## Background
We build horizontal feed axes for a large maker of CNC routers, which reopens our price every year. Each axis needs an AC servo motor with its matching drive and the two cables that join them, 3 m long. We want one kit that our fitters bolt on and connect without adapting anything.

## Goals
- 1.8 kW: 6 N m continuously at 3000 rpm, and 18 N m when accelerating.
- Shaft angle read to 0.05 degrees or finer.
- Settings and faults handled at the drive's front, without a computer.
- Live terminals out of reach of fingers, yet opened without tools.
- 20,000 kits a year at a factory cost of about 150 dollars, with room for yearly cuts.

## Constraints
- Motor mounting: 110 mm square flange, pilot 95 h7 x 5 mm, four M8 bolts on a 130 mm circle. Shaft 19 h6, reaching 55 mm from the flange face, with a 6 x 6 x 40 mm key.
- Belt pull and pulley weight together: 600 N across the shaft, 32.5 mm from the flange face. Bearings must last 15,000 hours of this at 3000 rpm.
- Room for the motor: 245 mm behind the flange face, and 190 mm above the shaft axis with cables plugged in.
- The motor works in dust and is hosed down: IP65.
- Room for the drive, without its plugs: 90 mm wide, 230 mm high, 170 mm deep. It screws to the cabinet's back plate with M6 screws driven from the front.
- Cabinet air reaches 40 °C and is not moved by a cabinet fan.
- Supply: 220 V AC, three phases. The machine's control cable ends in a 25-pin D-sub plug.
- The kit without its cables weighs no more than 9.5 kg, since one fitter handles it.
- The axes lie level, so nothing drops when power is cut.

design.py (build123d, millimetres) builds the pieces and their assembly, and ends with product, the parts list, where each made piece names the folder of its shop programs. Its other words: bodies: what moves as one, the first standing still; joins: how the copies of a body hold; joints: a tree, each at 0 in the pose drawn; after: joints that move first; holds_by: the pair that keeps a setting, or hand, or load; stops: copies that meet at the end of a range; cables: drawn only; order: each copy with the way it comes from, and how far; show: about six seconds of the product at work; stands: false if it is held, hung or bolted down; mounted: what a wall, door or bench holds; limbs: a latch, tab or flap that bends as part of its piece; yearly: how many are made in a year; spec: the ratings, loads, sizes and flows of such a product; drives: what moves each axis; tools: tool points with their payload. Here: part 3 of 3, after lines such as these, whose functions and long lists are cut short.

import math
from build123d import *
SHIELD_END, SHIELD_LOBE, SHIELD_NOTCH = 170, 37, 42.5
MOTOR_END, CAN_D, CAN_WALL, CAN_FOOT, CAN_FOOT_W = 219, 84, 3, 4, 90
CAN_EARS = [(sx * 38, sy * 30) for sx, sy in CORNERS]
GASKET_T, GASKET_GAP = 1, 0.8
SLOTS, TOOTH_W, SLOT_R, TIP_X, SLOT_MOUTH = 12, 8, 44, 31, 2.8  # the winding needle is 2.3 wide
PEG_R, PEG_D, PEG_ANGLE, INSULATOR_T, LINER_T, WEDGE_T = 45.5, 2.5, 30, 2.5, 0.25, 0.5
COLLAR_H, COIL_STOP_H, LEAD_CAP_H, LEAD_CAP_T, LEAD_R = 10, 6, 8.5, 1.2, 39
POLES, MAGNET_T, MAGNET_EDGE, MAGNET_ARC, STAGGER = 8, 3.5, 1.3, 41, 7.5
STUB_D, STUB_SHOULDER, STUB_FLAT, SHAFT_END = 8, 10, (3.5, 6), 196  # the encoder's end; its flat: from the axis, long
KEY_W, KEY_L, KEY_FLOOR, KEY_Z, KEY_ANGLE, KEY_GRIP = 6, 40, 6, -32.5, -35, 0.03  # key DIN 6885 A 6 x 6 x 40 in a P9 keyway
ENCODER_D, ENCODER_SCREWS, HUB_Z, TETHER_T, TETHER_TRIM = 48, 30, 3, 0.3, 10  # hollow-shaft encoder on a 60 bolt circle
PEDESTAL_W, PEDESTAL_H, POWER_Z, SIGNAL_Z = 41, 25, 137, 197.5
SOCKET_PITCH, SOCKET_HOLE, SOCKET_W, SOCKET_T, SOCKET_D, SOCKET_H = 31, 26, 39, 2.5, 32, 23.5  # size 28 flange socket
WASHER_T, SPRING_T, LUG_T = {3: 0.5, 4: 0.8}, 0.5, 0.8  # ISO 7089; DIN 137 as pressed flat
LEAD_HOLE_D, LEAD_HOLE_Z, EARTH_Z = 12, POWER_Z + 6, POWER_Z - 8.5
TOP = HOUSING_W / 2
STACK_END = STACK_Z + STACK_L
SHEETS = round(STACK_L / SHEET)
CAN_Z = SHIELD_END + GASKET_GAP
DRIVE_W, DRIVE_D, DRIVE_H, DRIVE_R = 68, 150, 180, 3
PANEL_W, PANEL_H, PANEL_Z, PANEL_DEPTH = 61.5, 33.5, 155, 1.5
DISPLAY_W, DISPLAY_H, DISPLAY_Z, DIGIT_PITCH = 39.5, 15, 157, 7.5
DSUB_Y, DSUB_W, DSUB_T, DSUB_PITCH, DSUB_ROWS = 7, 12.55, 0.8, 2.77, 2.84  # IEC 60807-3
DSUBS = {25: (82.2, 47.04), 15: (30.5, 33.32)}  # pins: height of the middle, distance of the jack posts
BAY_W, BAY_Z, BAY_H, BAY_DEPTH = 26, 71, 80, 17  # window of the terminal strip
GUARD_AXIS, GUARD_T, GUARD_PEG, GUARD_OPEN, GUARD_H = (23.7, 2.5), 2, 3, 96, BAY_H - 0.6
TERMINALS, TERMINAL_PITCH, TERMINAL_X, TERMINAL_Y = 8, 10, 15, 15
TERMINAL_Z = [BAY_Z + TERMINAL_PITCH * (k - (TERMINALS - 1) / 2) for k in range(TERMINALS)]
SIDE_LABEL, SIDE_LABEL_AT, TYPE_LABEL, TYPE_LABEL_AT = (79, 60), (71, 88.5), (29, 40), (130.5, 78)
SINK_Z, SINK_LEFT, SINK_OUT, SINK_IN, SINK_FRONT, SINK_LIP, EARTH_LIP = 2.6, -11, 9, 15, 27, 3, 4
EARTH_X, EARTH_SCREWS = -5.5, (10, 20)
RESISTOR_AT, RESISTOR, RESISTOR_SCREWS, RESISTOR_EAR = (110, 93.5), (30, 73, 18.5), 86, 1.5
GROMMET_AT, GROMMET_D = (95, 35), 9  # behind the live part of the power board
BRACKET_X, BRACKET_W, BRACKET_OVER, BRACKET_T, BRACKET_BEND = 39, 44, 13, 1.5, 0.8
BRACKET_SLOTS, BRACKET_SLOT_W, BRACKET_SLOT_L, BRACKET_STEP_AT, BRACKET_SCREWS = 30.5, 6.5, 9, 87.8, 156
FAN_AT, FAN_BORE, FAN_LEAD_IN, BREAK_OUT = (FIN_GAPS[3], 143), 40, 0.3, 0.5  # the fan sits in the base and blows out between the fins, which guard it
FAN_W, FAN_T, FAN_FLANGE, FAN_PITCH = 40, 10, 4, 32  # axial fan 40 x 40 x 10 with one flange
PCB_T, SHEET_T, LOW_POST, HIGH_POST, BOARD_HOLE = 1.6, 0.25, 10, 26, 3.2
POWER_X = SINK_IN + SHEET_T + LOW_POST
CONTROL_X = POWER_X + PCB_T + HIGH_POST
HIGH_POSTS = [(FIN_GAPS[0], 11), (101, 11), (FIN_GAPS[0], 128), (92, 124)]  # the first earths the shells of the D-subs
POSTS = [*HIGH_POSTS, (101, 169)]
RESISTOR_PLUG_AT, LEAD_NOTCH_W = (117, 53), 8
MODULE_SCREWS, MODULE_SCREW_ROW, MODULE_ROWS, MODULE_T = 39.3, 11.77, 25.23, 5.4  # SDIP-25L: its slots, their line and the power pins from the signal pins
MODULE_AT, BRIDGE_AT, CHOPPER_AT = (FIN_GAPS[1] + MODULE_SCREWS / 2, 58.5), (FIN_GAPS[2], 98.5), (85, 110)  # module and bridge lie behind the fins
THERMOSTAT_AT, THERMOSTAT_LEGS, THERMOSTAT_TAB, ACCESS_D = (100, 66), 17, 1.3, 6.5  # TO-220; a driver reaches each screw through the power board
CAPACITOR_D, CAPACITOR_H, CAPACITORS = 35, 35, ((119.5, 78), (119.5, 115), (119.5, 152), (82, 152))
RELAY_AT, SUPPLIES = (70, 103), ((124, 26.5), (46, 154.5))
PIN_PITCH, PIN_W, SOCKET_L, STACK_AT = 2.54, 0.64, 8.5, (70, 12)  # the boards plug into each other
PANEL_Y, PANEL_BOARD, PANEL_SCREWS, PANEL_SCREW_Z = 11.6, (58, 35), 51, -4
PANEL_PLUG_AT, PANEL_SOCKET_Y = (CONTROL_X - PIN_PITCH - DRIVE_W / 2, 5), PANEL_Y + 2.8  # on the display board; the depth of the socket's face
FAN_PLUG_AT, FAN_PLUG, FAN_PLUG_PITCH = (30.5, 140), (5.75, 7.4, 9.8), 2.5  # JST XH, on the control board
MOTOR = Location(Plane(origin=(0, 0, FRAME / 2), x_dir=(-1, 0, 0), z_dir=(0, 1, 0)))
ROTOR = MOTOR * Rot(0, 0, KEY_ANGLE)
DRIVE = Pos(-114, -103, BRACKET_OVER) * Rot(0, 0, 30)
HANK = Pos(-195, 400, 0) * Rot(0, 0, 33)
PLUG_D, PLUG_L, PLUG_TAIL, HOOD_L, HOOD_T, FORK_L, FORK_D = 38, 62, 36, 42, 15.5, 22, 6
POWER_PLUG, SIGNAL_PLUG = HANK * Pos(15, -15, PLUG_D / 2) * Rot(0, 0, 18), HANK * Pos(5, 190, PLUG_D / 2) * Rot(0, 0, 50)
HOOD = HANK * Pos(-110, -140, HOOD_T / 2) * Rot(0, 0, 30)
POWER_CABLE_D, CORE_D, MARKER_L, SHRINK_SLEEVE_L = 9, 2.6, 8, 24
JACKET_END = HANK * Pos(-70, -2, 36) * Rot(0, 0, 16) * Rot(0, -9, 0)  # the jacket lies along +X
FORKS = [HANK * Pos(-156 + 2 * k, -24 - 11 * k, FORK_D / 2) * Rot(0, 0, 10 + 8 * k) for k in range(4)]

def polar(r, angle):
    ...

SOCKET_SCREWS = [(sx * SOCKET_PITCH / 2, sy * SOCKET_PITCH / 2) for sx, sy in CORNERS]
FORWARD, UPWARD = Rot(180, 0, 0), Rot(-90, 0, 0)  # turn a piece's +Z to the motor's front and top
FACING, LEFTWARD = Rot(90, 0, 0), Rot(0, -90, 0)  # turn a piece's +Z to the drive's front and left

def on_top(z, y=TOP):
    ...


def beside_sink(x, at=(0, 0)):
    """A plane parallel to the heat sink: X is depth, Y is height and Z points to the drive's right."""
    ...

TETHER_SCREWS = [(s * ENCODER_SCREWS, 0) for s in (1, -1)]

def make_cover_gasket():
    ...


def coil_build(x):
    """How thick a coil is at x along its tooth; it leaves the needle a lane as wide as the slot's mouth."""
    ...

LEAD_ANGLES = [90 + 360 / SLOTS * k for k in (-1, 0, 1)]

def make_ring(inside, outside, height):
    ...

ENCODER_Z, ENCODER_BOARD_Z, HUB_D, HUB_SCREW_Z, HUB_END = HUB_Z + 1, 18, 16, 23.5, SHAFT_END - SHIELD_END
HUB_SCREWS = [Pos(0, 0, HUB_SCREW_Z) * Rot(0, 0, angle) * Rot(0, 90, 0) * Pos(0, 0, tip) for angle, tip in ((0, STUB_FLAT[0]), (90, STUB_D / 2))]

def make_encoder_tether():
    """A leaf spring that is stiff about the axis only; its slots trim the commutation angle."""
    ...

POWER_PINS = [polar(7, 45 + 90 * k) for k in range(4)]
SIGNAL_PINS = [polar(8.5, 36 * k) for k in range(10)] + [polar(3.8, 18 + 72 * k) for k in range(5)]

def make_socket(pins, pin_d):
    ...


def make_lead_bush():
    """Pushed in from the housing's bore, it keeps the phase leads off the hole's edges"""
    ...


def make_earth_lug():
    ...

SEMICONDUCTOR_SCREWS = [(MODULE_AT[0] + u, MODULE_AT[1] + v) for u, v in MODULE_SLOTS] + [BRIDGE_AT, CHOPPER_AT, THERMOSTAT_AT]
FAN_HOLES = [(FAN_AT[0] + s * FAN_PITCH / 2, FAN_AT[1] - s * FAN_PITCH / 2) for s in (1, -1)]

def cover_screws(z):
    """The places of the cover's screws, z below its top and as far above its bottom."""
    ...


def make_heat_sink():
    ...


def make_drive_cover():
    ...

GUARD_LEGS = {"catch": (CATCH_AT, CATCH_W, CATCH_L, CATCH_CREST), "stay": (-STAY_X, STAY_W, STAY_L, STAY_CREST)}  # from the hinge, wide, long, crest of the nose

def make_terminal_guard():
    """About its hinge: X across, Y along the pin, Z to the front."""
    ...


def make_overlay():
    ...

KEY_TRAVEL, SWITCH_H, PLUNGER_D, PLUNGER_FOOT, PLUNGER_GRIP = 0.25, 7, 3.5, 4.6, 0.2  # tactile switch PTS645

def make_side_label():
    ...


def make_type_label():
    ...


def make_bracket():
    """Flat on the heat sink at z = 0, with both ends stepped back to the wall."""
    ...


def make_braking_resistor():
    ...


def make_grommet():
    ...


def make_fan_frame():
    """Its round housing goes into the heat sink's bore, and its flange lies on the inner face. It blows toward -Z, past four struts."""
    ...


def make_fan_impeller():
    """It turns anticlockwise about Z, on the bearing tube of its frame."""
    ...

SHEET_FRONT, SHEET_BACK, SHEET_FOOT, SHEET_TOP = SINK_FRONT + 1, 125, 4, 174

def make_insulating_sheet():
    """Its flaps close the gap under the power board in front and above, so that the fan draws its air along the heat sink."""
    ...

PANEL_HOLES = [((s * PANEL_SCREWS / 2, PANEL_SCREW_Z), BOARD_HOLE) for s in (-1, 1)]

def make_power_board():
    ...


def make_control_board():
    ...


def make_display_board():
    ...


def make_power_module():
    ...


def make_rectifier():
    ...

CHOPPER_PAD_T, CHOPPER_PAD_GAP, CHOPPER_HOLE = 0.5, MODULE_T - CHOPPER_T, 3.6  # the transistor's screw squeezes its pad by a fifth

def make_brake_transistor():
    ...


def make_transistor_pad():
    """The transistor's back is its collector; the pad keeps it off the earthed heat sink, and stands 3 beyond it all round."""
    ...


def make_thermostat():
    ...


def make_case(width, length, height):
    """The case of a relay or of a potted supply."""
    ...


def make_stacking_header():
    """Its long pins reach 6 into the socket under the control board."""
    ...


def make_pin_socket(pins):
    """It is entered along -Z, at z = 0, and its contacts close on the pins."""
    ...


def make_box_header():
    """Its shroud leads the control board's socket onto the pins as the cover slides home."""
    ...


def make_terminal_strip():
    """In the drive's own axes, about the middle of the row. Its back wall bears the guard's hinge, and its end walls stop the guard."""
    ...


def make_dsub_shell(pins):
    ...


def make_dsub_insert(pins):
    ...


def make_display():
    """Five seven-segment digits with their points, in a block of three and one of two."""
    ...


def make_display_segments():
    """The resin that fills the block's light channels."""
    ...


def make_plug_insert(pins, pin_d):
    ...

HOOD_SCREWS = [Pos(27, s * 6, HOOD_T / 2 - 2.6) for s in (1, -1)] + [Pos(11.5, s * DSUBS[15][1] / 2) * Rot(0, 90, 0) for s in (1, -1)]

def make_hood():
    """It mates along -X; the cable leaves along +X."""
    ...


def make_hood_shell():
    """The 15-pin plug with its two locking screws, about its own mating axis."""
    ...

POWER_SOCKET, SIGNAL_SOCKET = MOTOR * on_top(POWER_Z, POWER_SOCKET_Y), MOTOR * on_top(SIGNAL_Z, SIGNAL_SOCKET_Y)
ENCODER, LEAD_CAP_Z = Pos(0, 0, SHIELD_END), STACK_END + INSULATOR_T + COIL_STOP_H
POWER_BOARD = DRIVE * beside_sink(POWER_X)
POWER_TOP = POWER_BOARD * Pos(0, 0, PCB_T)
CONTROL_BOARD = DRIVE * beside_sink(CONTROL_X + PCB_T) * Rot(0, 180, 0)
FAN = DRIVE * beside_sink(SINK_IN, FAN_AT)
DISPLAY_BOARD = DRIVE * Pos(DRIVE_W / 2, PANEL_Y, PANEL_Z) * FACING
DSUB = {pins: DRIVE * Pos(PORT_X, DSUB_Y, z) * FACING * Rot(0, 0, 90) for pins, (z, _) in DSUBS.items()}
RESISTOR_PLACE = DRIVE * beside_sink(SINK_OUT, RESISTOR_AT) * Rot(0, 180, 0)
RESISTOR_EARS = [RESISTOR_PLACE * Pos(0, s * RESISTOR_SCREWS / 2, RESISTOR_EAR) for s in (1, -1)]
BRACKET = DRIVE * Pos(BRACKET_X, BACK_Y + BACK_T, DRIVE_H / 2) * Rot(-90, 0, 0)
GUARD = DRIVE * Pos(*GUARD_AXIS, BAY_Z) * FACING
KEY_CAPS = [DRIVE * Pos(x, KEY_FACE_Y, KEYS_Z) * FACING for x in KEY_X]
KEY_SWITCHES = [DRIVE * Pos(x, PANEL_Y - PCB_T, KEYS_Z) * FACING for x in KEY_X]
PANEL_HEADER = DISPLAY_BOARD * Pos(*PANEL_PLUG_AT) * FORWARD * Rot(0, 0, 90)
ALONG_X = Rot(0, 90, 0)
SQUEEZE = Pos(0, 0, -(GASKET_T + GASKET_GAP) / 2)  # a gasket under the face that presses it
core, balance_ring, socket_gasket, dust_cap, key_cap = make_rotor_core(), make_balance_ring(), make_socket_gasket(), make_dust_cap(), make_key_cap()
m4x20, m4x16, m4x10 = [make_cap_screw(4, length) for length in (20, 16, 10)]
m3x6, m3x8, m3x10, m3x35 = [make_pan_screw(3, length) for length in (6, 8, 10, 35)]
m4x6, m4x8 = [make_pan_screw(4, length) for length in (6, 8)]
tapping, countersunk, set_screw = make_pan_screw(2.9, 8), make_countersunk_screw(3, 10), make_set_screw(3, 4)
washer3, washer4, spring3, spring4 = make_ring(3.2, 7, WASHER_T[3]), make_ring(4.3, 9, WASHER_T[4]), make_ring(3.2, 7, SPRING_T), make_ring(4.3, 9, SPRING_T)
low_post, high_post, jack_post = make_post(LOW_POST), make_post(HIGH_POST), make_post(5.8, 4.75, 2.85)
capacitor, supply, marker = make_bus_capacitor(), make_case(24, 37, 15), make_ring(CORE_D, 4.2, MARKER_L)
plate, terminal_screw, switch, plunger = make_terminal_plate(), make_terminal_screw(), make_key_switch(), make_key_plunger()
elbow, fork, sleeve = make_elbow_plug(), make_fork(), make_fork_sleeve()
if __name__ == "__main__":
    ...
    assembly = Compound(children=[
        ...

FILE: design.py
        MOTOR * ENCODER * make_encoder_tether(),  # Encoder tether-1
        *[MOTOR * ENCODER * Pos(*p, TETHER_T) * washer3 for p in TETHER_SCREWS],  # Encoder washer
        *[MOTOR * ENCODER * Pos(*p, TETHER_T + WASHER_T[3]) * m3x6 for p in TETHER_SCREWS],  # Encoder screw
        *[ROTOR * ENCODER * place * Pos(0, 0, 4) * set_screw for place in HUB_SCREWS],  # Hub screw
        MOTOR * Pos(0, 0, CAN_Z) * SQUEEZE * make_cover_gasket(),  # Cover gasket-1
        *[MOTOR * Pos(*p, CAN_Z + CAN_FOOT) * m4x10 for p in CAN_EARS],  # Can screw
        MOTOR * on_top(LEAD_HOLE_Z) * make_lead_bush(),  # Lead bush-1
        MOTOR * on_top(EARTH_Z) * make_earth_lug(),  # Earth lug-1
        MOTOR * on_top(EARTH_Z, TOP + LUG_T) * spring4,  # Lug spring washer-1
        MOTOR * on_top(EARTH_Z, TOP + LUG_T + SPRING_T) * m4x6,  # Lug screw-1
        *[place * SQUEEZE * socket_gasket for place in (MOTOR * on_top(POWER_Z, TOP + GASKET_GAP), POWER_SOCKET, SIGNAL_SOCKET)],  # Socket gasket
        POWER_SOCKET * make_socket(POWER_PINS, 2.5),  # Power socket-1
        SIGNAL_SOCKET * make_socket(SIGNAL_PINS, 1.5),  # Encoder socket-1
        *[place * dust_cap for place in (POWER_SOCKET, SIGNAL_SOCKET)],  # Dust cap
        *[place * Pos(*p, SOCKET_T) * washer3 for place in (POWER_SOCKET, SIGNAL_SOCKET) for p in SOCKET_SCREWS],  # Socket washer
        *[place * Pos(*p, SOCKET_T + WASHER_T[3]) * spring3 for place in (POWER_SOCKET, SIGNAL_SOCKET) for p in SOCKET_SCREWS],  # Socket spring washer
        *[POWER_SOCKET * Pos(*p, SOCKET_T + WASHER_T[3] + SPRING_T) * m3x35 for p in SOCKET_SCREWS],  # Pedestal screw
        *[SIGNAL_SOCKET * Pos(*p, SOCKET_T + WASHER_T[3] + SPRING_T) * m3x8 for p in SOCKET_SCREWS],  # Socket screw
        DRIVE * make_heat_sink(),  # Heat sink-1
        DRIVE * make_drive_cover(),  # Drive cover-1
        *[DRIVE * place * countersunk for place in cover_screws(0)],  # Cover screw
        BRACKET * make_bracket(),  # Bracket-1
        *[BRACKET * Pos(0, s * BRACKET_SCREWS / 2, BRACKET_T) * spring4 for s in (1, -1)],  # Bracket spring washer
        *[BRACKET * Pos(0, s * BRACKET_SCREWS / 2, BRACKET_T + SPRING_T) * m4x6 for s in (1, -1)],  # Bracket screw
        RESISTOR_PLACE * make_braking_resistor(),  # Braking resistor-1
        *[ear * washer4 for ear in RESISTOR_EARS],  # Resistor washer
        *[ear * Pos(0, 0, WASHER_T[4]) * spring4 for ear in RESISTOR_EARS],  # Resistor spring washer
        *[ear * Pos(0, 0, WASHER_T[4] + SPRING_T) * m4x8 for ear in RESISTOR_EARS],  # Resistor screw
        DRIVE * beside_sink(SINK_OUT, GROMMET_AT) * make_grommet(),  # Grommet-1
        *[DRIVE * Pos(EARTH_X, SINK_FRONT, z) * FACING * washer4 for z in EARTH_SCREWS],  # Earth washer
        *[DRIVE * Pos(EARTH_X, SINK_FRONT - WASHER_T[4], z) * FACING * spring4 for z in EARTH_SCREWS],  # Earth spring washer
        *[DRIVE * Pos(EARTH_X, SINK_FRONT - WASHER_T[4] - SPRING_T, z) * FACING * m4x6 for z in EARTH_SCREWS],  # Earth screw
        DRIVE * beside_sink(SINK_IN) * make_insulating_sheet(),  # Insulating sheet-1
        FAN * make_fan_frame(),  # Fan frame-1
        FAN * make_fan_impeller(),  # Fan impeller-1
        *[DRIVE * beside_sink(SINK_IN + FAN_FLANGE, p) * m3x10 for p in FAN_HOLES],  # Fan screw
        DRIVE * beside_sink(SINK_IN, MODULE_AT) * make_power_module(),  # Power module-1
        DRIVE * beside_sink(SINK_IN, BRIDGE_AT) * make_rectifier(),  # Rectifier-1
        DRIVE * beside_sink(SINK_IN, CHOPPER_AT) * make_transistor_pad(),  # Transistor pad-1
        DRIVE * beside_sink(SINK_IN + CHOPPER_PAD_GAP, CHOPPER_AT) * make_brake_transistor(),  # Brake transistor-1
        *[DRIVE * beside_sink(SINK_IN + MODULE_T, p) * m3x10 for p in SEMICONDUCTOR_SCREWS[:-1]],  # Module screw
        DRIVE * beside_sink(SINK_IN, THERMOSTAT_AT) * make_thermostat(),  # Thermostat-1
        DRIVE * beside_sink(SINK_IN + THERMOSTAT_TAB, THERMOSTAT_AT) * m3x6,  # Thermostat screw-1
        *[DRIVE * beside_sink(SINK_IN + SHEET_T, p) * low_post for p in POSTS],  # Short standoff
        *[POWER_TOP * Pos(*p) * high_post for p in HIGH_POSTS],  # Long standoff
        *[DRIVE * beside_sink(CONTROL_X + PCB_T, p) * m3x6 for p in HIGH_POSTS],  # Board screw
        POWER_TOP * Pos(*POSTS[-1]) * m3x6,  # Power board screw-1
        POWER_BOARD * make_power_board(),  # Power board-1
        *[POWER_TOP * Pos(*p) * capacitor for p in CAPACITORS],  # Bus capacitor
        POWER_TOP * Pos(*RELAY_AT) * make_case(12.7, 29, 15.7),  # Relay-1
        POWER_TOP * Pos(*SUPPLIES[0]) * supply,  # Logic supply-1
        POWER_TOP * Pos(*SUPPLIES[1]) * supply,  # Gate supply-1
        POWER_TOP * Pos(*RESISTOR_PLUG_AT) * make_case(11.8, 8.5, 16),  # Resistor plug-1
        POWER_TOP * Pos(*STACK_AT) * make_stacking_header(),  # Power header-1
        POWER_TOP * Pos(*STACK_AT, HIGH_POST - SOCKET_L) * FORWARD * make_pin_socket(20),  # Stacking socket-1
        PANEL_HEADER * make_box_header(),  # Panel header-1
        PANEL_HEADER * Pos(0, 0, PANEL_SOCKET_Y - PANEL_Y) * FORWARD * make_pin_socket(10),  # Panel socket-1
        DRIVE * Pos(TERMINAL_X, TERMINAL_Y, BAY_Z) * make_terminal_strip(),  # Terminal strip-1
        *[DRIVE * Pos(TERMINAL_X, TERMINAL_Y + 0.5, z) * FACING * plate for z in TERMINAL_Z],  # Terminal plate
        *[DRIVE * Pos(TERMINAL_X, TERMINAL_Y - 0.5, z) * FACING * terminal_screw for z in TERMINAL_Z],  # Terminal screw
        CONTROL_BOARD * make_control_board(),  # Control board-1
        DRIVE * beside_sink(CONTROL_X, FAN_PLUG_AT) * FORWARD * make_case(*FAN_PLUG),  # Fan plug-1
        DSUB[25] * make_dsub_shell(25),  # Command port shell-1
        DSUB[25] * make_dsub_insert(25),  # Command port-1
        DSUB[15] * make_dsub_shell(15),  # Encoder port shell-1
        DSUB[15] * make_dsub_insert(15),  # Encoder port-1
        *[DSUB[pins] * Pos(s * posts / 2, 0) * jack_post for pins, (_, posts) in DSUBS.items() for s in (1, -1)],  # Jack post
        DISPLAY_BOARD * make_display_board(),  # Display board-1
        DISPLAY_BOARD * Pos(0, DISPLAY_Z - PANEL_Z, PCB_T) * make_display(),  # Display-1
        DISPLAY_BOARD * Pos(0, DISPLAY_Z - PANEL_Z, PCB_T) * make_display_segments(),  # Display segments-1
        *[place * switch for place in KEY_SWITCHES],  # Key switch
        *[place * plunger for place in KEY_SWITCHES],  # Key plunger
        *[DISPLAY_BOARD * Pos(*p) * FORWARD * tapping for p, _ in PANEL_HOLES],  # Panel screw
        DRIVE * Pos(DRIVE_W / 2, PANEL_DEPTH, PANEL_Z) * FACING * make_overlay(),  # Overlay-1
        KEY_CAPS[0] * key_cap,  # Mode key-1
        *[place * key_cap for place in KEY_CAPS[1:3]],  # Arrow key
        KEY_CAPS[3] * key_cap,  # Set key-1
        GUARD * make_terminal_guard(),  # Terminal guard-1
        DRIVE * beside_sink(DRIVE_W - 0.3, SIDE_LABEL_AT) * make_side_label(),  # Side label-1
        DRIVE * beside_sink(DRIVE_W, TYPE_LABEL_AT) * make_type_label(),  # Type label-1
        POWER_PLUG * elbow,  # Power plug-1
        POWER_PLUG * make_plug_insert(POWER_PINS, 2.5),  # Power plug insert-1
        SIGNAL_PLUG * elbow,  # Encoder plug-1
        SIGNAL_PLUG * make_plug_insert(SIGNAL_PINS, 1.5),  # Encoder plug insert-1
        HOOD * make_hood(),  # Hood-1
        HOOD * LEFTWARD * Rot(0, 0, 90) * make_hood_shell(),  # Hood shell-1
        *[HOOD * place * tapping for place in HOOD_SCREWS],  # Hood screw
        *[place * fork for place in FORKS],  # Fork
        *[place * sleeve for place in FORKS],  # Fork sleeve
        *[place * ALONG_X * marker for place in FORKS],  # Core marker
        JACKET_END * ALONG_X * make_ring(POWER_CABLE_D, POWER_CABLE_D + 1.4, SHRINK_SLEEVE_L),  # Shrink sleeve-1
    ])


# ======== The product ========
def spot(place, *point):
    return [round(v, 2) for v in (place * Pos(*point)).position]


def way(place, *direction):
    return [round(v, 5) for v in (place * Pos(*direction)).position - place.position]


def copies(name, count):
    return [f"{name}-{k + 1}" for k in range(count)]


def made(material, finish, **more):
    return {"material": material, "finish": finish, **more}


def bought(name, finish=None, material=None, grams=None, **more):
    given = {"finish": finish, "material": material, "grams": grams}
    return {"bought": name, **{k: v for k, v in given.items() if v}, **more}


def thread(male, d, pitch, start, end):
    return {"male": male, "d": d, "pitch": pitch, "from": list(start), "to": list(end)}


def post_threads(length, d=3, pitch=0.5):
    return [thread(True, d, pitch, (0, 0, 0), (0, 0, -6)), thread(False, d, pitch, (0, 0, length), (0, 0, length - min(7, length - 1)))]


def port_threads(pins):
    return [thread(False, 2.85, 0.635, (s * DSUBS[pins][1] / 2, 0, -DSUB_T), (s * DSUBS[pins][1] / 2, 0, -DSUB_T - 7)) for s in (1, -1)]


def cable(d, finish, place, points):
    """A cable through points of a place; at each it heads from the point before to the point after."""
    spots = [Vector(*spot(place, *p)) for p in points]
    heads = [((b - p).normalized() + (p - a).normalized() if a != p != b else b - a).normalized() for a, p, b in zip([spots[0], *spots], spots, [*spots[1:], spots[-1]])]
    return {"d": d, "finish": finish, "through": [["frame", list(p), [round(v, 3) for v in h]] for p, h in zip(spots, heads)]}


def local(frame, place, *point):
    """A point of a place, in the frame's own coordinates."""
    return tuple((frame.inverse() * place * Pos(*point)).position)


def leg_box(leg, s):
    x, width, length, _ = GUARD_LEGS[leg]
    ys = sorted((s * (GUARD_H / 2 - 2), s * (GUARD_H / 2 + 2)))
    return [[x - 0.6 * width, ys[0], -length - 1], [x + 0.6 * width, ys[1], -0.1]]


def put(names, frame=None, direction=None, travel=0, **more):
    step = {"put": [names] if isinstance(names, str) else list(names), **more}
    return {**step, "from": way(frame, *direction), "travel": travel} if direction else step


BLACK, BLACK_PLASTIC, BRIGHT = "#1c1c1e paint", "#1c1c1e plastic", "zinc steel"
ENCODER_UNIT = "hollow-shaft optical encoder 48 mm with ball bearings and leaf-spring tether, 2500 lines, A B Z U V W line drivers, 5 V 120 mA"
TERMINAL_UNIT = "barrier terminal strip 8 x M4, pitch 10, right-angle, 300 V 25 A"
FAN_UNIT = "axial fan 40 x 40 x 10 with one flange, 5 V 0.9 W, 8500 rpm, 17 m3/h, 65 Pa, two ball bearings, leads in a glass-fibre sleeve"
PIECES = {
    "Housing": made("aluminium 6063-T6", BLACK),
    "Front flange": made("aluminium A380", "aluminium", inside=BLACK),  # black but for its machined faces
    "Rear shield": made("aluminium A380", BLACK),
    "Encoder cover": made("aluminium A380", BLACK),
    "Pedestal": made("aluminium A380", BLACK),
    "Motor label": made("PET", "white plastic"),
    "Lamination": made("electrical steel M400-50A", "steel"),  # bought annealed, with an insulating coat on both sides
    "End insulator": made("PA6-GF30 V0", "#e8e2cf plastic"),
    "Lead cap": made("PA6-GF30 V0", "#e8e2cf plastic"),
    "Shaft": made("steel C45", "steel"),
    "Rotor core": made("sintered steel", "steel"),
    "Balance ring": made("aluminium 6061-T6", "aluminium"),
    "Cover gasket": made("rubber NBR", "black rubber"),
    "Socket gasket": made("rubber NBR", "black rubber"),
    "Heat sink": made("aluminium 6063-T6", "aluminium"),
    "Drive cover": made("PC-ABS V0", "#262528 plastic"),
    "Bracket": made("steel DC01", BRIGHT),
    "Insulating sheet": made("PET", "#e6e6e0 plastic"),  # self-adhesive, with an elastic acrylic adhesive: it lies close on the heat sink and passes its heat to the air
    "Power board": made("FR4", "green plastic"),
    "Control board": made("FR4", "green plastic"),
    "Display board": made("FR4", "green plastic"),
    "Overlay": made("PET", "#b4d2d7 plastic"),
    "Mode key": made("TPE", "#1e9150 plastic", folder="key_cap"),
    "Arrow key": made("TPE", "#2fa8e6 plastic", folder="key_cap"),
    "Set key": made("TPE", "#e8531e plastic", folder="key_cap"),
    "Terminal guard": made("PC V0", "dark grey clear"),
    "Side label": made("PET", "#cfcdc0 plastic"),
    "Type label": made("PET", "white plastic"),
    "Slot liner": bought("slot insulation paper DMD 0.25, creased", "white plastic", "PET", 1),
    "Slot wedge": bought("slot wedge with phase separator, folded DMD 0.5", "white plastic", "PET", 1),
    "Coil": bought("enamelled copper wire 1.0, class F, 31 turns of the stator winding, 220 V 6 A", "copper", "copper", 45),
    "Stator dowel": bought("ISO2338 4x6"),
    "Key": bought("parallel key DIN 6885 A 6x6x40 with jacking hole", "steel", "steel C45", 10),
    "Core key": bought("parallel key DIN 6885 A 6x6x70 with jacking hole", "steel", "steel C45", 19),
    "Magnet": bought("arc magnet NdFeB N38SH 18 x 3.5 x 40, nickel-plated", "nickel", "steel", 15),
    "Magnet wrap": bought("glass-fibre banding tape with resin, 0.2", "#d9cf9c plastic", "PA6-GF30", 6),
    "Front bearing inner": bought("BEARING 6204"),
    "Front bearing outer": bought("BEARING 6204"),
    "Rear bearing inner": bought("BEARING 6203"),
    "Rear bearing outer": bought("BEARING 6203"),
    "Bore circlip": bought("circlip DIN 472 47x1.75", "blackened steel", "spring steel", 7, flexible=True),
    "Shaft circlip": bought("circlip DIN 471 20x1.2", "blackened steel", "spring steel", 2, flexible=True),
    "Wave washer": bought("wave spring washer 33.5 x 39.5 x 0.5, free height 3.5", "blackened steel", "spring steel", 1, flexible=True),
    "Lip seal": bought("shaft seal DIN 3760 AS 20x40x7 NBR", "black rubber", "rubber NBR", 10),
    "Front O-ring": bought("ORING 94x1.5"),
    "Rear O-ring": bought("ORING 95x1.5"),
    "Flange screw": bought("ISO4762 M4x20", BRIGHT),
    "Shield screw": bought("ISO4762 M4x16", BRIGHT),
    "Can screw": bought("ISO4762 M4x10", BRIGHT),
    "Encoder base": bought(ENCODER_UNIT, "aluminium", "aluminium A380", 40),
    "Encoder board": bought(ENCODER_UNIT, "green plastic", "FR4", 10),
    "Encoder disc": bought(ENCODER_UNIT, "aluminium", "aluminium 6061-T6", 10,
                           threads=[thread(False, 3, 0.5, (*polar(HUB_D / 2, a), HUB_SCREW_Z), (*polar(STUB_D / 2, a), HUB_SCREW_Z)) for a in (0, 90)]),
    "Encoder tether": bought(ENCODER_UNIT, "stainless steel", "stainless spring steel 301", 3, flexible=True),
    "Encoder washer": bought("ISO7089 M3"),
    "Encoder screw": bought("ISO7045 M3x6"),
    "Hub screw": bought("ISO4026 M3x4"),
    "Lead bush": bought("rubber grommet bush 10 x 12 x 7", "black rubber", "rubber", 0.5),
    "Earth lug": bought("flag ring terminal M4, 1.5 mm2, tinned", "tin", "copper", 1),
    "Lug spring washer": bought("DIN137 M4"),
    "Lug screw": bought("ISO7045 M4x6"),
    "Power socket": bought("flange socket YD28, 4 pins, 500 V 25 A", BLACK, "zinc", 55),
    "Encoder socket": bought("flange socket YD28, 15 pins, 5 A", BLACK, "zinc", 55),
    "Dust cap": bought("dust cap with strap for YD28", "black rubber", "rubber", 8),
    "Socket washer": bought("ISO7089 M3", BRIGHT),
    "Socket spring washer": bought("DIN137 M3", BRIGHT),
    "Pedestal screw": bought("ISO7045 M3x35", BRIGHT),
    "Socket screw": bought("ISO7045 M3x8", BRIGHT),
    "Cover screw": bought("ISO10642 M3x10", BRIGHT),
    "Bracket spring washer": bought("DIN137 M4"),
    "Bracket screw": bought("ISO7045 M4x6"),
    "Braking resistor": bought("aluminium-clad wirewound resistor 50 ohm 80 W with thermal fuse, leads in glass-fibre sleeves", "aluminium", "aluminium 6063-T6", 85),
    "Resistor washer": bought("ISO7089 M4", BRIGHT),  # bridges the ear's slot under the spring washer
    "Resistor spring washer": bought("DIN137 M4", BRIGHT),  # keeps the preload as the resistor heats and cools
    "Resistor screw": bought("ISO7045 M4x8", BRIGHT),
    "Grommet": bought("grommet 6 x 9 x 6", "black rubber", "rubber", 1),
    "Earth washer": bought("ISO7089 M4", BRIGHT),
    "Earth spring washer": bought("DIN137 M4", BRIGHT),
    "Earth screw": bought("ISO7045 M4x6", BRIGHT),
    "Fan frame": bought(FAN_UNIT, BLACK_PLASTIC, "PBT-GF30 V0", 10),
    "Fan impeller": bought(FAN_UNIT, BLACK_PLASTIC, "PBT-GF30 V0", 6),
    "Fan screw": bought("ISO7045 M3x10"),
    "Fan plug": bought("keyed header and plug XH, 2 pins at 2.5, 3 A", "white plastic", "PA6 V0", 0.5),
    "Power module": bought("IGBT power module STGIPS30C60, 600 V 30 A, with gate drivers", BLACK_PLASTIC, "bakelite", 14),
    "Rectifier": bought("three-phase bridge GUO40-08NO1, 800 V 40 A", BLACK_PLASTIC, "bakelite", 9),
    "Brake transistor": bought("IGBT IRG4PF50W, 900 V 28 A, TO-247", BLACK_PLASTIC, "bakelite", 6),
    "Transistor pad": bought("insulating pad for TO-247, glass-fibre silicone 22 x 27 x 0.5, 4 kV", "grey rubber", "silicone", 0.5),
    "Module screw": bought("ISO7045 M3x10"),
    "Thermostat": bought("bimetal thermostat 67F095 in TO-220, closes at 95 C, insulated tab", BLACK_PLASTIC, "PPS-GF40", 2),
    "Thermostat screw": bought("ISO7045 M3x6"),
    "Short standoff": bought("hexagon standoff M3 x 10, male-female", "brass", "brass C360", 2, threads=post_threads(LOW_POST)),
    "Long standoff": bought("hexagon standoff M3 x 26, male-female", "brass", "brass C360", 5, threads=post_threads(HIGH_POST)),
    "Board screw": bought("ISO7045 M3x6"),
    "Power board screw": bought("ISO7045 M3x6"),
    "Bus capacitor": bought("snap-in electrolytic capacitor 470 uF 400 V, 2.3 A ripple, 35 x 35", "#20284a plastic", "PET", 50),
    "Relay": bought("power relay G2RL-1A-E, coil 12 V, 250 V 16 A", BLACK_PLASTIC, "PBT-GF30 V0", 12),
    "Logic supply": bought("potted flyback supply IRM-03-5, 5 V 3 W", BLACK_PLASTIC, "PBT-GF30 V0", 23),
    "Gate supply": bought("potted flyback supply IRM-03-15, 15 V 3 W", BLACK_PLASTIC, "PBT-GF30 V0", 23),
    "Resistor plug": bought("keyed header and plug VH, 2 pins at 7.92, 10 A", "white plastic", "PA6 V0", 2),
    "Power header": bought("board stacking header, 2 x 10 pins at 2.54, 17.2 high, 3 A", BLACK_PLASTIC, "PBT-GF30 V0", 3),
    "Stacking socket": bought("socket strip, 2 x 10 at 2.54, 8.5 high, 3 A", BLACK_PLASTIC, "PBT-GF30 V0", 2),
    "Panel header": bought("box header, 2 x 5 pins at 2.54, surface-mount", BLACK_PLASTIC, "PBT-GF30 V0", 1.5),
    "Panel socket": bought("socket strip, 2 x 5 at 2.54, right-angle", BLACK_PLASTIC, "PBT-GF30 V0", 1),
    "Terminal strip": bought(TERMINAL_UNIT, BLACK_PLASTIC, "PA6 V0", 20),  # its walls are ordered to suit the guard
    "Terminal plate": bought(TERMINAL_UNIT, "nickel", "brass C260", threads=[thread(False, 4, 0.7, (0, 0, 1), (0, 0, -2))]),
    "Terminal screw": bought(TERMINAL_UNIT, "nickel", "steel", threads=[thread(True, 4, 0.7, (0, 0, 0), (0, 0, -7))]),
    "Command port": bought("D-sub socket, 25 pins, right-angle", BLACK_PLASTIC, "PBT-GF30 V0", 9, threads=port_threads(25)),
    "Command port shell": bought("D-sub socket, 25 pins, right-angle", "nickel", "steel", 5),
    "Encoder port": bought("D-sub socket, 15 pins, right-angle", BLACK_PLASTIC, "PBT-GF30 V0", 6, threads=port_threads(15)),
    "Encoder port shell": bought("D-sub socket, 15 pins, right-angle", "nickel", "steel", 4),
    "Jack post": bought("jack post 4-40 UNC", "nickel", "brass C360", 1, threads=post_threads(5.8, 2.85, 0.635)),
    "Display": bought("LED display, five digits of 0.36 inch, red", "#a32019 plastic", "PC", 5),
    "Display segments": bought("LED display, five digits of 0.36 inch, red", "#e2402c plastic", "PC", 1),
    "Key switch": bought("tactile switch PTS645, 6 x 6 x 7, 2.6 N", BLACK_PLASTIC, "PA6", 0.3),
    "Key plunger": bought("tactile switch PTS645, 6 x 6 x 7, 2.6 N", BLACK_PLASTIC, "PA6", 0.1),
    "Panel screw": bought("TAPPING 2.9x8"),
    "Power plug": bought("elbow plug YD28, 4 contacts, 500 V 25 A", BLACK, "zinc", 95),
    "Power plug insert": bought("elbow plug YD28, 4 contacts, 500 V 25 A", BLACK_PLASTIC, "bakelite", 15),
    "Encoder plug": bought("elbow plug YD28, 15 contacts, 5 A", BLACK, "zinc", 95),
    "Encoder plug insert": bought("elbow plug YD28, 15 contacts, 5 A", "#4a4a55 plastic", "bakelite", 15),
    "Hood": bought("D-sub plug, 15 pins, with hood", "#a4a8b2 plastic", "ABS", 12),
    "Hood shell": bought("D-sub plug, 15 pins, with hood", "nickel", "steel"),
    "Hood screw": bought("D-sub plug, 15 pins, with hood", "nickel", "steel"),
    "Fork": bought("insulated fork terminal M4, 1.5 mm2", "tin", "copper"),
    "Fork sleeve": bought("insulated fork terminal M4, 1.5 mm2", "#c8102e plastic", "PVC", 0.3),
    "Core marker": bought("marker sleeve for 1.5 mm2 wire, 8 long", "white plastic", "PVC", 0.1),
    "Shrink sleeve": bought("heat-shrink sleeve 12, 24 long", "#2b2a30 rubber", "rubber", 0.5),
}
for name, piece in PIECES.items():
    if "bought" not in piece:
        piece.setdefault("folder", name.lower().replace(" ", "_"))

LAMINATIONS, LINERS, COILS, MAGNETS = copies("Lamination", SHEETS), copies("Slot liner", SLOTS), copies("Coil", SLOTS), copies("Magnet", 2 * POLES)
WEDGES, CORES, BALANCE_RINGS = copies("Slot wedge", SLOTS), copies("Rotor core", 2), copies("Balance ring", 2)
KEYS, SWITCHES, PLUNGERS = ["Mode key-1", "Arrow key-1", "Arrow key-2", "Set key-1"], copies("Key switch", 4), copies("Key plunger", 4)
KEY_NAMES = ("mode key", "up key", "down key", "set key")
ON_POWER_BOARD = [*copies("Bus capacitor", len(CAPACITORS)), "Relay-1", "Logic supply-1", "Gate supply-1", "Resistor plug-1", "Power header-1"]
ON_HEAT_SINK = ["Power module-1", "Rectifier-1", "Brake transistor-1", "Thermostat-1"]
LEGS, LEG_BEND = {f"{end} {leg}": (leg, s) for leg in GUARD_LEGS for end, s in (("upper", 1), ("lower", -1))}, {"catch": 6, "stay": 5.5}
BENT, SPRUNG = {name: LEG_BEND[leg] for name, (leg, _) in LEGS.items()}, dict.fromkeys(LEGS, 0)

JOINS = [
    # Four laser seams in the notches hold the stack; it is shrunk in as one, with retaining compound
    *[[a, b, "weld"] for a, b in zip(LAMINATIONS, LAMINATIONS[1:])],
    *[[a, "Housing-1", "press"] for a in LAMINATIONS],
    ["Stator dowel-1", "Housing-1", "press"],
    # The dipping varnish bonds insulators, liners, coils, wedges and lead cap to the stack
    ["End insulator-1", LAMINATIONS[0], "glue"], ["End insulator-2", LAMINATIONS[-1], "glue"], ["Lead cap-1", "End insulator-2", "glue"],
    *[[a, b, "glue"] for others in (COILS, WEDGES) for a, b in zip(LINERS, others)],
    *[[a, b, "glue"] for a in COILS for b in copies("End insulator", 2)],
    *[[a, "Shaft-1", "press"] for a in (*CORES, "Front bearing inner-1", "Rear bearing inner-1", "Key-1", "Core key-1")],
    *[[a, CORES[k // POLES], "glue"] for k, a in enumerate(MAGNETS)],
    *[[ring, b, "glue"] for ring, core in zip(BALANCE_RINGS, CORES) for b in (core, "Shaft-1", "Magnet wrap-1")],
    ["Lip seal-1", "Front flange-1", "press"], ["Lead bush-1", "Housing-1", "press"], ["Motor label-1", "Housing-1", "glue"],
    ["Dust cap-1", "Power socket-1", "press"], ["Dust cap-2", "Encoder socket-1", "press"],
    *[[a, "Power board-1", "solder"] for a in ON_POWER_BOARD + ON_HEAT_SINK + copies("Terminal plate", TERMINALS)],
    *[[a, "Control board-1", "solder"] for a in ("Command port-1", "Encoder port-1", "Stacking socket-1", "Panel socket-1", "Fan plug-1")],
    *[[a, "Display board-1", "solder"] for a in SWITCHES + ["Display segments-1", "Panel header-1"]],
    *[[a, b, "press"] for a, b in zip(KEYS, PLUNGERS)],
    ["Insulating sheet-1", "Heat sink-1", "glue"],
    *[[a, "Drive cover-1", "glue"] for a in ("Overlay-1", "Side label-1", "Type label-1")],
]

REAR, FORE, ABOVE = (0, 0, 1), (0, 0, -1), (0, 1, 0)  # in the motor
RIGHT, LEFT, FRONT, BACK, UP, DOWN = (1, 0, 0), (-1, 0, 0), (0, -1, 0), (0, 1, 0), (0, 0, 1), (0, 0, -1)  # in the drive
# Screws in metal that have no spring washer go in with threadlocker, and what lies on the heat sink with thermal paste
ORDER = [
    put("Housing-1"), put("Stator dowel-1", MOTOR, ABOVE, 15),

    {"group": "stator", "steps": [
        put(LAMINATIONS[0]), *[put(a, MOTOR, REAR, 5) for a in LAMINATIONS[1:]], put(LINERS, MOTOR, REAR, 90),
        put("End insulator-1", MOTOR, FORE, 10), put("End insulator-2", MOTOR, REAR, 10), put(COILS, in_place="wound"),
        put(WEDGES, MOTOR, REAR, 100), put("Lead cap-1", MOTOR, REAR, 10)]},
    put("@stator", MOTOR, REAR, 140), put("Lead bush-1", path=[way(MOTOR, 0, -8, 0), way(MOTOR, 0, 0, 30)]),
    {"group": "front shield", "steps": [
        put("Front flange-1"), put(["Front bearing outer-1", "Front bearing inner-1"], MOTOR, REAR, 25), put("Bore circlip-1", MOTOR, REAR, 10), put("Front O-ring-1", MOTOR, REAR, 15)]},
    {"group": "rotor", "steps": [
        put("Shaft-1"), put("Balance ring-1", MOTOR, REAR, 170), put("Core key-1", ROTOR, (1, 0, 0), 10),
        # The cores go on warm, and shrink onto their seat
        put("Rotor core-1", MOTOR, REAR, 165), put(MAGNETS[:POLES], MOTOR, REAR, 45),
        put("Rotor core-2", MOTOR, REAR, 125), put(MAGNETS[POLES:], MOTOR, REAR, 45), put("Balance ring-2", MOTOR, REAR, 85), put("Magnet wrap-1", in_place="wound"),
        put(["Rear bearing inner-1", "Rear bearing outer-1"], MOTOR, REAR, 55), put("@front shield", MOTOR, FORE, 85), put("Shaft circlip-1", MOTOR, FORE, 65)]},
    put("@rotor", MOTOR, FORE, 195), put(copies("Flange screw", 4), MOTOR, FORE, 30),
    {"group": "rear shield", "steps": [put("Rear shield-1"), put("Wave washer-1", MOTOR, FORE, 20), put("Rear O-ring-1", MOTOR, FORE, 15)]},
    put("@rear shield", MOTOR, REAR, 60), put(copies("Shield screw", 4), MOTOR, REAR, 25),
    put("Lip seal-1", MOTOR, FORE, 65), put("Key-1", ROTOR, (1, 0, 0), 10),
    put(["Encoder base-1", "Encoder board-1", "Encoder disc-1", "Encoder tether-1"], MOTOR, REAR, 30), put("Hub screw-1", ROTOR, (1, 0, 0), 25), put("Hub screw-2", ROTOR, (0, 1, 0), 25),
    # Direct current from U to V and W pulls the rotor to electrical zero; the encoder is turned in its slots to the edge of track U, and screwed down
    put(copies("Encoder washer", 2), MOTOR, REAR, 30), put(copies("Encoder screw", 2), MOTOR, REAR, 35),
    put("Cover gasket-1", MOTOR, REAR, 30), put("Encoder cover-1", MOTOR, REAR, 30), put(copies("Can screw", 4), MOTOR, REAR, 55),
    put("Earth lug-1", MOTOR, ABOVE, 10), put("Lug spring washer-1", MOTOR, ABOVE, 10), put("Lug screw-1", MOTOR, ABOVE, 15),
    put("Socket gasket-1", MOTOR, ABOVE, 15), put("Pedestal-1", MOTOR, ABOVE, 15),
    put(["Socket gasket-2", "Socket gasket-3"], MOTOR, ABOVE, 10), put(["Power socket-1", "Encoder socket-1"], MOTOR, ABOVE, 15),
    put(copies("Socket washer", 8), MOTOR, ABOVE, 25), put(copies("Socket spring washer", 8), MOTOR, ABOVE, 25),
    put(copies("Pedestal screw", 4) + copies("Socket screw", 4), MOTOR, ABOVE, 60),
    put(copies("Dust cap", 2), MOTOR, ABOVE, 30), put("Motor label-1", MOTOR, ABOVE, 10),

    put("Heat sink-1", DRIVE, UP, 20), put("Bracket-1", DRIVE, BACK, 15), put(copies("Bracket spring washer", 2), DRIVE, BACK, 15), put(copies("Bracket screw", 2), DRIVE, BACK, 15),
    put("Grommet-1", DRIVE, LEFT, 30), put("Braking resistor-1", DRIVE, LEFT, 25),
    put(copies("Resistor washer", 2), DRIVE, LEFT, 30), put(copies("Resistor spring washer", 2), DRIVE, LEFT, 30), put(copies("Resistor screw", 2), DRIVE, LEFT, 30),
    put(copies("Earth washer", 2), DRIVE, FRONT, 10), put(copies("Earth spring washer", 2), DRIVE, FRONT, 10), put(copies("Earth screw", 2), DRIVE, FRONT, 15),
    put(["Insulating sheet-1", "Transistor pad-1"], DRIVE, RIGHT, 55), put(["Fan frame-1", "Fan impeller-1"], DRIVE, RIGHT, 60), put(copies("Fan screw", 2), DRIVE, RIGHT, 60),
    put(copies("Short standoff", len(POSTS)), DRIVE, RIGHT, 60),
    {"group": "power stage", "steps": [
        put("Power board-1"), put(ON_POWER_BOARD, DRIVE, RIGHT, 10), put(ON_HEAT_SINK, DRIVE, LEFT, 10),
        put(["Terminal strip-1", *copies("Terminal plate", TERMINALS), *copies("Terminal screw", TERMINALS)], DRIVE, LEFT, 10)]},
    put("@power stage", path=[way(DRIVE, 30, 0, 0), way(DRIVE, 0, 0, 190)]),
    put([*copies("Module screw", 4), "Thermostat screw-1", "Power board screw-1"], DRIVE, RIGHT, 60), put(copies("Long standoff", 4), DRIVE, RIGHT, 45),
    {"group": "controller", "steps": [
        put("Control board-1"), put(["Command port-1", "Command port shell-1"], DRIVE, LEFT, 10), put(["Encoder port-1", "Encoder port shell-1"], DRIVE, LEFT, 10),
        put(["Stacking socket-1", "Panel socket-1", "Fan plug-1"], DRIVE, LEFT, 10), put(copies("Jack post", 4), DRIVE, FRONT, 15)]},
    put("@controller", DRIVE, RIGHT, 30), put(copies("Board screw", 4), DRIVE, RIGHT, 20),  # the fan is then plugged in, from the open front
    {"group": "panel", "steps": [
        put("Display board-1"), put(["Display-1", "Display segments-1"], DRIVE, FRONT, 10), *[put(unit, DRIVE, FRONT, 10) for unit in zip(SWITCHES, PLUNGERS)],
        put("Panel header-1", DRIVE, BACK, 10), *[put(key, DRIVE, FRONT, 10) for key in KEYS]]},
    {"group": "cover", "steps": [put("Drive cover-1"), {"put": ["Terminal guard-1"], "path": [way(DRIVE, 0, 7.5, 0), way(DRIVE, 4, 0, 0), way(DRIVE, 0, 150, 0)]},
                                 put("@panel", DRIVE, BACK, 155), put(copies("Panel screw", 2), DRIVE, BACK, 150)]},
    put("@cover", DRIVE, FRONT, 155), put(["Cover screw-1", "Cover screw-2"], DRIVE, UP, 15), put(["Cover screw-3", "Cover screw-4"], DRIVE, DOWN, 12),
    put("Overlay-1", DRIVE, FRONT, 10), put(["Side label-1", "Type label-1"], DRIVE, RIGHT, 10),

    put(["Power plug-1", "Power plug insert-1"], HANK, UP, 20), put(["Shrink sleeve-1", *copies("Core marker", 4)], HANK, UP, 20),
    *[put([f"Fork-{k + 1}", f"Fork sleeve-{k + 1}"], HANK, UP, 20) for k in range(4)],
    put(["Encoder plug-1", "Encoder plug insert-1"], HANK, UP, 20), put(["Hood-1", "Hood shell-1", *copies("Hood screw", 4)], HANK, UP, 20),
]

# Supply rails and what hangs on them
#   220 V AC, three phases, 9 A: cabinet's breaker and contactor -> terminals R, S, T -> surge suppressors, bridge. On one phase (R and S) the drive gives 750 W, at 7.5 A
#   310 V bus, 7 A (20 A peak): bridge -> 16 A fuse -> PTC precharge resistor or relay -> four capacitors (2 A of ripple each) with their bleeder, power module, both supplies
#   15 V, 0.2 A: gate supply -> gate drivers, relay, and 5 V for the current sensors and the optocouplers' live side
#   5 V, 0.6 A: logic supply -> stacking header -> control board and its 3.3 V -> encoder, fan, and by the panel header the display
#   Motor: power module (30 A) -> current sensors in V and W -> terminals U, V, W -> forks, power cable (4 x 1.5 mm2), plug -> power socket -> phase leads -> coils
#     It needs 191 V cold at 6 N m and 3000 rpm, of the 200 V that the drive gives
#   Encoder: line receivers and 5 V -> 15-pin port -> hood, encoder cable (7 shielded pairs), plug -> encoder socket -> its lead
#   Braking resistor: bus -> 2.5 A fuse -> keyed plug -> two sleeved leads through the heat sink -> brake transistor
#   Earth: screws on the heat sink -> green core -> power socket -> lug on the housing -> pedestal; heat sink -> standoff -> shells of the D-subs -> screens
#   Trips: 34 A in the shunts or 95 C at the thermostat holds the module off, and the break input of the controller's timer latches that until a reset
#   Fan: 5 V, 0.18 A from the control board -> keyed plug -> two sleeved leads through the insulating sheet's flap. It runs whenever the drive is on
#   Heat: module and bridge lose 46 W at 1.8 kW. Air comes in between the lower fins, rises under the power board, and the fan blows it out between the upper fins
#   Stop button and limit switches belong to the machine: they open the enable and inhibit inputs of the 25-pin port. No brake.
PHASES = ("brown plastic", "black plastic", "blue plastic")
COIL_R = 37
COIL_END = STACK_END + INSULATOR_T + coil_build(COIL_R)
PIN_TAILS = [local(MOTOR, POWER_SOCKET, *p, -10) for p in POWER_PINS]


def jumper(first, last, z):
    """A wire from the end of one coil to another, laid in an arc behind them."""
    a, b = 360 / SLOTS * first + 4, 360 / SLOTS * last - 4
    return cable(1.2, "copper", MOTOR, [(*polar(COIL_R, a), COIL_END), *[(*polar(COIL_R, a + (b - a) * f), z) for f in (0.25, 0.5, 0.75)], (*polar(COIL_R, b), COIL_END)])


def phase_lead(k):
    """From the first coil of a phase through the lead cap and the bush; the turn that lets the socket be lifted lies in the pedestal."""
    angle, lane, pin = LEAD_ANGLES[k], 2.8 * (1 - k), 3 - k
    start, cap = STACK_END + INSULATOR_T + coil_build(LEAD_R), LEAD_CAP_Z + LEAD_CAP_H
    way_out = [(*polar(LEAD_R, angle), z) for z in (start, cap - 3, cap)] + [(*polar(41.5, 90 + 0.55 * (angle - 90)), LEAD_HOLE_Z - 2.2), (lane, TOP - 7, LEAD_HOLE_Z), (lane, TOP + 1, LEAD_HOLE_Z)]
    turn = [local(MOTOR, MOTOR * on_top(POWER_Z), *polar(14.5 - 3 * f ** 4, -20 + 90 * pin * f), 15.3 - 2.7 * pin) for f in (0, 0.25, 0.5, 0.75, 1)]
    return cable(2.2, PHASES[k], MOTOR, [*way_out, *turn, PIN_TAILS[pin]])


def resistor_lead(s):
    """Through the grommet, under the live part of the power board, and up through its notch to the plug."""
    (y, z), (plug_y, plug_z) = GROMMET_AT, RESISTOR_PLUG_AT
    start, lane, under, top = RESISTOR_AT[0] + 9 * s, 1.4 * s, POWER_X - 3.5, POWER_X + PCB_T + 16
    outside = [(0, start, RESISTOR_AT[1] - RESISTOR[1] / 2), (-1, start, 48), (-6, (start + y) / 2 + 3, z + 1 - 3 * lane), (-3, y + 2, z - lane), (SINK_OUT - 4, y, z - lane)]
    inside = [(SINK_OUT + 2, y, z - lane), (SINK_IN + 1, y + 0.3, z - lane), (under, y + 7, z + 1 - 1.2 * lane), (under - 0.5, 113, plug_z - 9 - 1.3 * lane),
              (under, 125, plug_z - 1 - lane), (POWER_X + 5, 134.5, plug_z - lane)]
    bow = [(top + 4, 136, plug_z - lane), (top + 13, 127 + 2 * s, plug_z - lane), (top + 7, plug_y + 1 + 4 * s, plug_z - lane / 2), (top, plug_y + 3.96 * s, plug_z)]
    return cable(2.6, "white plastic", DRIVE, [*outside, *inside, *bow])


def fan_lead(s):
    """From the fan's flange through the notch in the flap, and round the power board's front edge to the plug."""
    (y, z), top = FAN_PLUG_AT, CONTROL_X - FAN_PLUG[2]
    bow = [(POWER_X + 2 + u, SHEET_FRONT - 1 + v) for u, v in (polar(7, a) for a in (180, 225, 270, 315))]
    lane = [(SINK_IN + FAN_FLANGE / 2, FAN_AT[0] - FAN_W / 2), (SINK_IN + 4, SHEET_FRONT + 5), *bow, (top - 5.5, y - 2.5)]
    return cable(1.2, "red plastic" if s > 0 else "black plastic", DRIVE, [*[(*p, z + 0.7 * s) for p in lane], (top, y, z + s * FAN_PLUG_PITCH / 2)])


def loops(start, layers, shift):
    """Points of a hank wound anticlockwise from an angle, through a radius and a height after each half turn."""
    points = []
    for k, ((r0, z0), (r1, z1)) in enumerate(zip(layers, layers[1:])):
        for f in (0, 0.25, 0.5, 0.75):
            x, y = polar(r0 + (r1 - r0) * f, start + 180 * (k + f))
            points.append((1.08 * x + shift[0], y + shift[1], z0 + (z1 - z0) * f))
    return points


def tail(place, y):
    return local(HANK, place, 0, y, 0)


CABLES = [
    *[jumper(k, k + 3, COIL_END + 4 + 1.5 * (k % 3)) for k in range(2, 11)],
    jumper(11, 12, COIL_END + 2.5), jumper(12, 13, COIL_END + 2.5),  # the star point
    *[phase_lead(k) for k in range(3)],
    cable(2.2, "green plastic", MOTOR, [(0, TOP + 6, EARTH_Z + 7.5), (-4, TOP + 9, POWER_Z + 1), (-8.5, TOP + 8, POWER_Z - 3), (-6.5, TOP + 7, POWER_Z - 8.5),
                                        (0, TOP + 9, POWER_Z - 9.5), PIN_TAILS[0]]),
    # The encoder's lead lies in a loop, so that its cover comes off far enough to unplug it
    cable(4, "grey plastic", MOTOR, [(0, 17, SHIELD_END + ENCODER_BOARD_Z + PCB_T + 4), (-3, 17, SIGNAL_Z + 6),
                                     *[(*polar(24, a), SIGNAL_Z + 12) for a in range(150, 421, 45)], (2, 33, SIGNAL_Z + 4), local(MOTOR, SIGNAL_SOCKET, 0, 3.8, -10)]),
    resistor_lead(1), resistor_lead(-1), fan_lead(1), fan_lead(-1),
    # The two extension cables, 3 m each
    cable(POWER_CABLE_D, "black rubber", HANK, [tail(POWER_PLUG, PLUG_TAIL), tail(POWER_PLUG, PLUG_TAIL + 12), (-28, 62, 13), (-66, 50, 7),
                                                *loops(180, [(84, 5), (86, 5), (95, 5), (97, 5), (90, 13), (91, 13), (100, 14), (98, 22), (86, 23), (84, 28)], (0, 0)),
                                                (86, -18, 33), (62, 16, 40), (15, 22, 46), *[local(HANK, JACKET_END, x, 0, 0) for x in (SHRINK_SLEEVE_L + 16, SHRINK_SLEEVE_L, 0)]]),
    *[cable(CORE_D, colour, HANK, [local(HANK, JACKET_END, 0, 3 - 2 * k, 0), (-100, -11 - 5 * k, 33),
                                   *[local(HANK, place, *p) for p in ((26, 0, 12), (MARKER_L + 4, 0, 0), (MARKER_L, 0, 0), (0, 0, 0))]])
      for k, (colour, place) in enumerate(zip(("green plastic", *PHASES), FORKS))],
    cable(7.5, "black rubber", HANK, [tail(SIGNAL_PLUG, PLUG_TAIL), tail(SIGNAL_PLUG, PLUG_TAIL + 12), (-85, 212, 8), (-126, 145, 4), (-124, 60, 4),
                                      *loops(180, [(110, 4), (108, 4), (116, 4), (122, 4), (112, 12), (110, 14), (104, 22), (108, 28)], (4, 0))[:-1],
                                      (118, 0, 30), (70, -75, 31), (0, -100, 27), local(HANK, HOOD, HOOD_L + 22, 0, 6), local(HANK, HOOD, HOOD_L, 0, 0)]),
]

product = {
    "name": "AC servo motor 110ST-M06030 with drive and cables",
    "yearly": 20000,
    "pieces": PIECES,
    "bodies": {
        "frame": [],
        "rotor": ["Shaft-1", "Key-1", "Core key-1", *CORES, *MAGNETS, *BALANCE_RINGS, "Magnet wrap-1", "Front bearing inner-1", "Rear bearing inner-1",
                  "Shaft circlip-1", "Encoder disc-1", *copies("Hub screw", 2)],
        "guard": ["Terminal guard-1"],
        "impeller": ["Fan impeller-1"],
        **{name: [key, plunger] for name, key, plunger in zip(KEY_NAMES, KEYS, PLUNGERS)},
    },
    "joins": JOINS,
    "joints": [
        {"name": "shaft", "type": "hinge", "on": "frame", "moves": "rotor", "at": spot(MOTOR, 0, 0, 0), "axis": way(MOTOR, *FORE)},
        {"name": "fan", "type": "hinge", "on": "frame", "moves": "impeller", "at": spot(FAN, 0, 0, 0), "axis": way(FAN, 0, 0, 1)},
        {"name": "guard", "type": "hinge", "on": "frame", "moves": "guard", "at": spot(DRIVE, *GUARD_AXIS, BAY_Z), "axis": way(DRIVE, *UP), "range": [0, GUARD_OPEN], "holds_by": "hand",
         "after": BENT},
        # A finger presses a key, and the dome in its switch brings it back
        *[{"name": name, "type": "slide", "on": "frame", "moves": name, "at": spot(place, 0, 0, 2), "axis": way(DRIVE, *BACK), "range": [0, KEY_TRAVEL], "holds_by": "hand"}
          for name, place in zip(KEY_NAMES, KEY_SWITCHES)],
    ],
    "stops": [{"joint": "guard", "at": at, "between": ["Terminal guard-1", stop]} for at, stop in ((0, "Terminal strip-1"), (GUARD_OPEN, "Drive cover-1"))]
    + [{"joint": name, "at": at, "between": unit} for name, *unit in zip(KEY_NAMES, PLUNGERS, SWITCHES) for at in (0, KEY_TRAVEL)],
    "limbs": [{"name": name, "of": "Terminal guard-1", "box": leg_box(leg, s), "at": spot(GUARD, GUARD_LEGS[leg][0], s * (GUARD_H / 2 - 0.7), 0), "axis": way(GUARD, -s, 0, 0), "range": [0, LEG_BEND[leg]]}
              for name, (leg, s) in LEGS.items()],
    "drives": [{"joint": "shaft", "by": ["Coil-1", "Magnet-1"], "rated": 6, "peak": 18, "speed": 3000 * 6, "brake": False}],
    "tools": [{"on": "Shaft-1", "at": spot(MOTOR, 0, 0, KEY_Z), "payload_kg": 2}],  # a pulley or coupling, estimated
    "cables": CABLES,
    "order": ORDER,
    "show": [{"move": BENT, "seconds": 0.1}, {"move": {"guard": 90}, "seconds": 0.6}, {"move": SPRUNG, "seconds": 0.1},
             {"move": BENT, "seconds": 0.1}, {"move": {"guard": 0}, "seconds": 0.6}, {"move": SPRUNG, "seconds": 0.1}, {"light": True, "seconds": 0.3},
             {"move": {"set key": KEY_TRAVEL}, "seconds": 0.15}, {"move": {"set key": 0}, "seconds": 0.15}, {"move": {"shaft": 90}, "seconds": 0.6},
             {"move": {"shaft": 180}, "seconds": 0.6}, {"move": {"shaft": 1260, "fan": 3600}, "seconds": 2, "steady": True}, {"move": {"shaft": 720}, "seconds": 1.3}],
    "stands": False,
    "mounted": ["Bracket-1", "Front flange-1"],
    "spec": {
        "grams": 8400,  # the motor's 6.7 kg, and an estimate of 1.4 kg for the drive and 0.3 kg for the plugs
        "volts": 220,
        "watts": 1800,
        "mates": [["Front flange-1", "PCD 130"]],
        "loads": [{"on": "Shaft-1", "newtons": 600, "way": [0, 0, -1], "at": spot(MOTOR, 0, 0, KEY_Z)}, {"joint": "shaft", "newton_metres": 18}],
    },
}
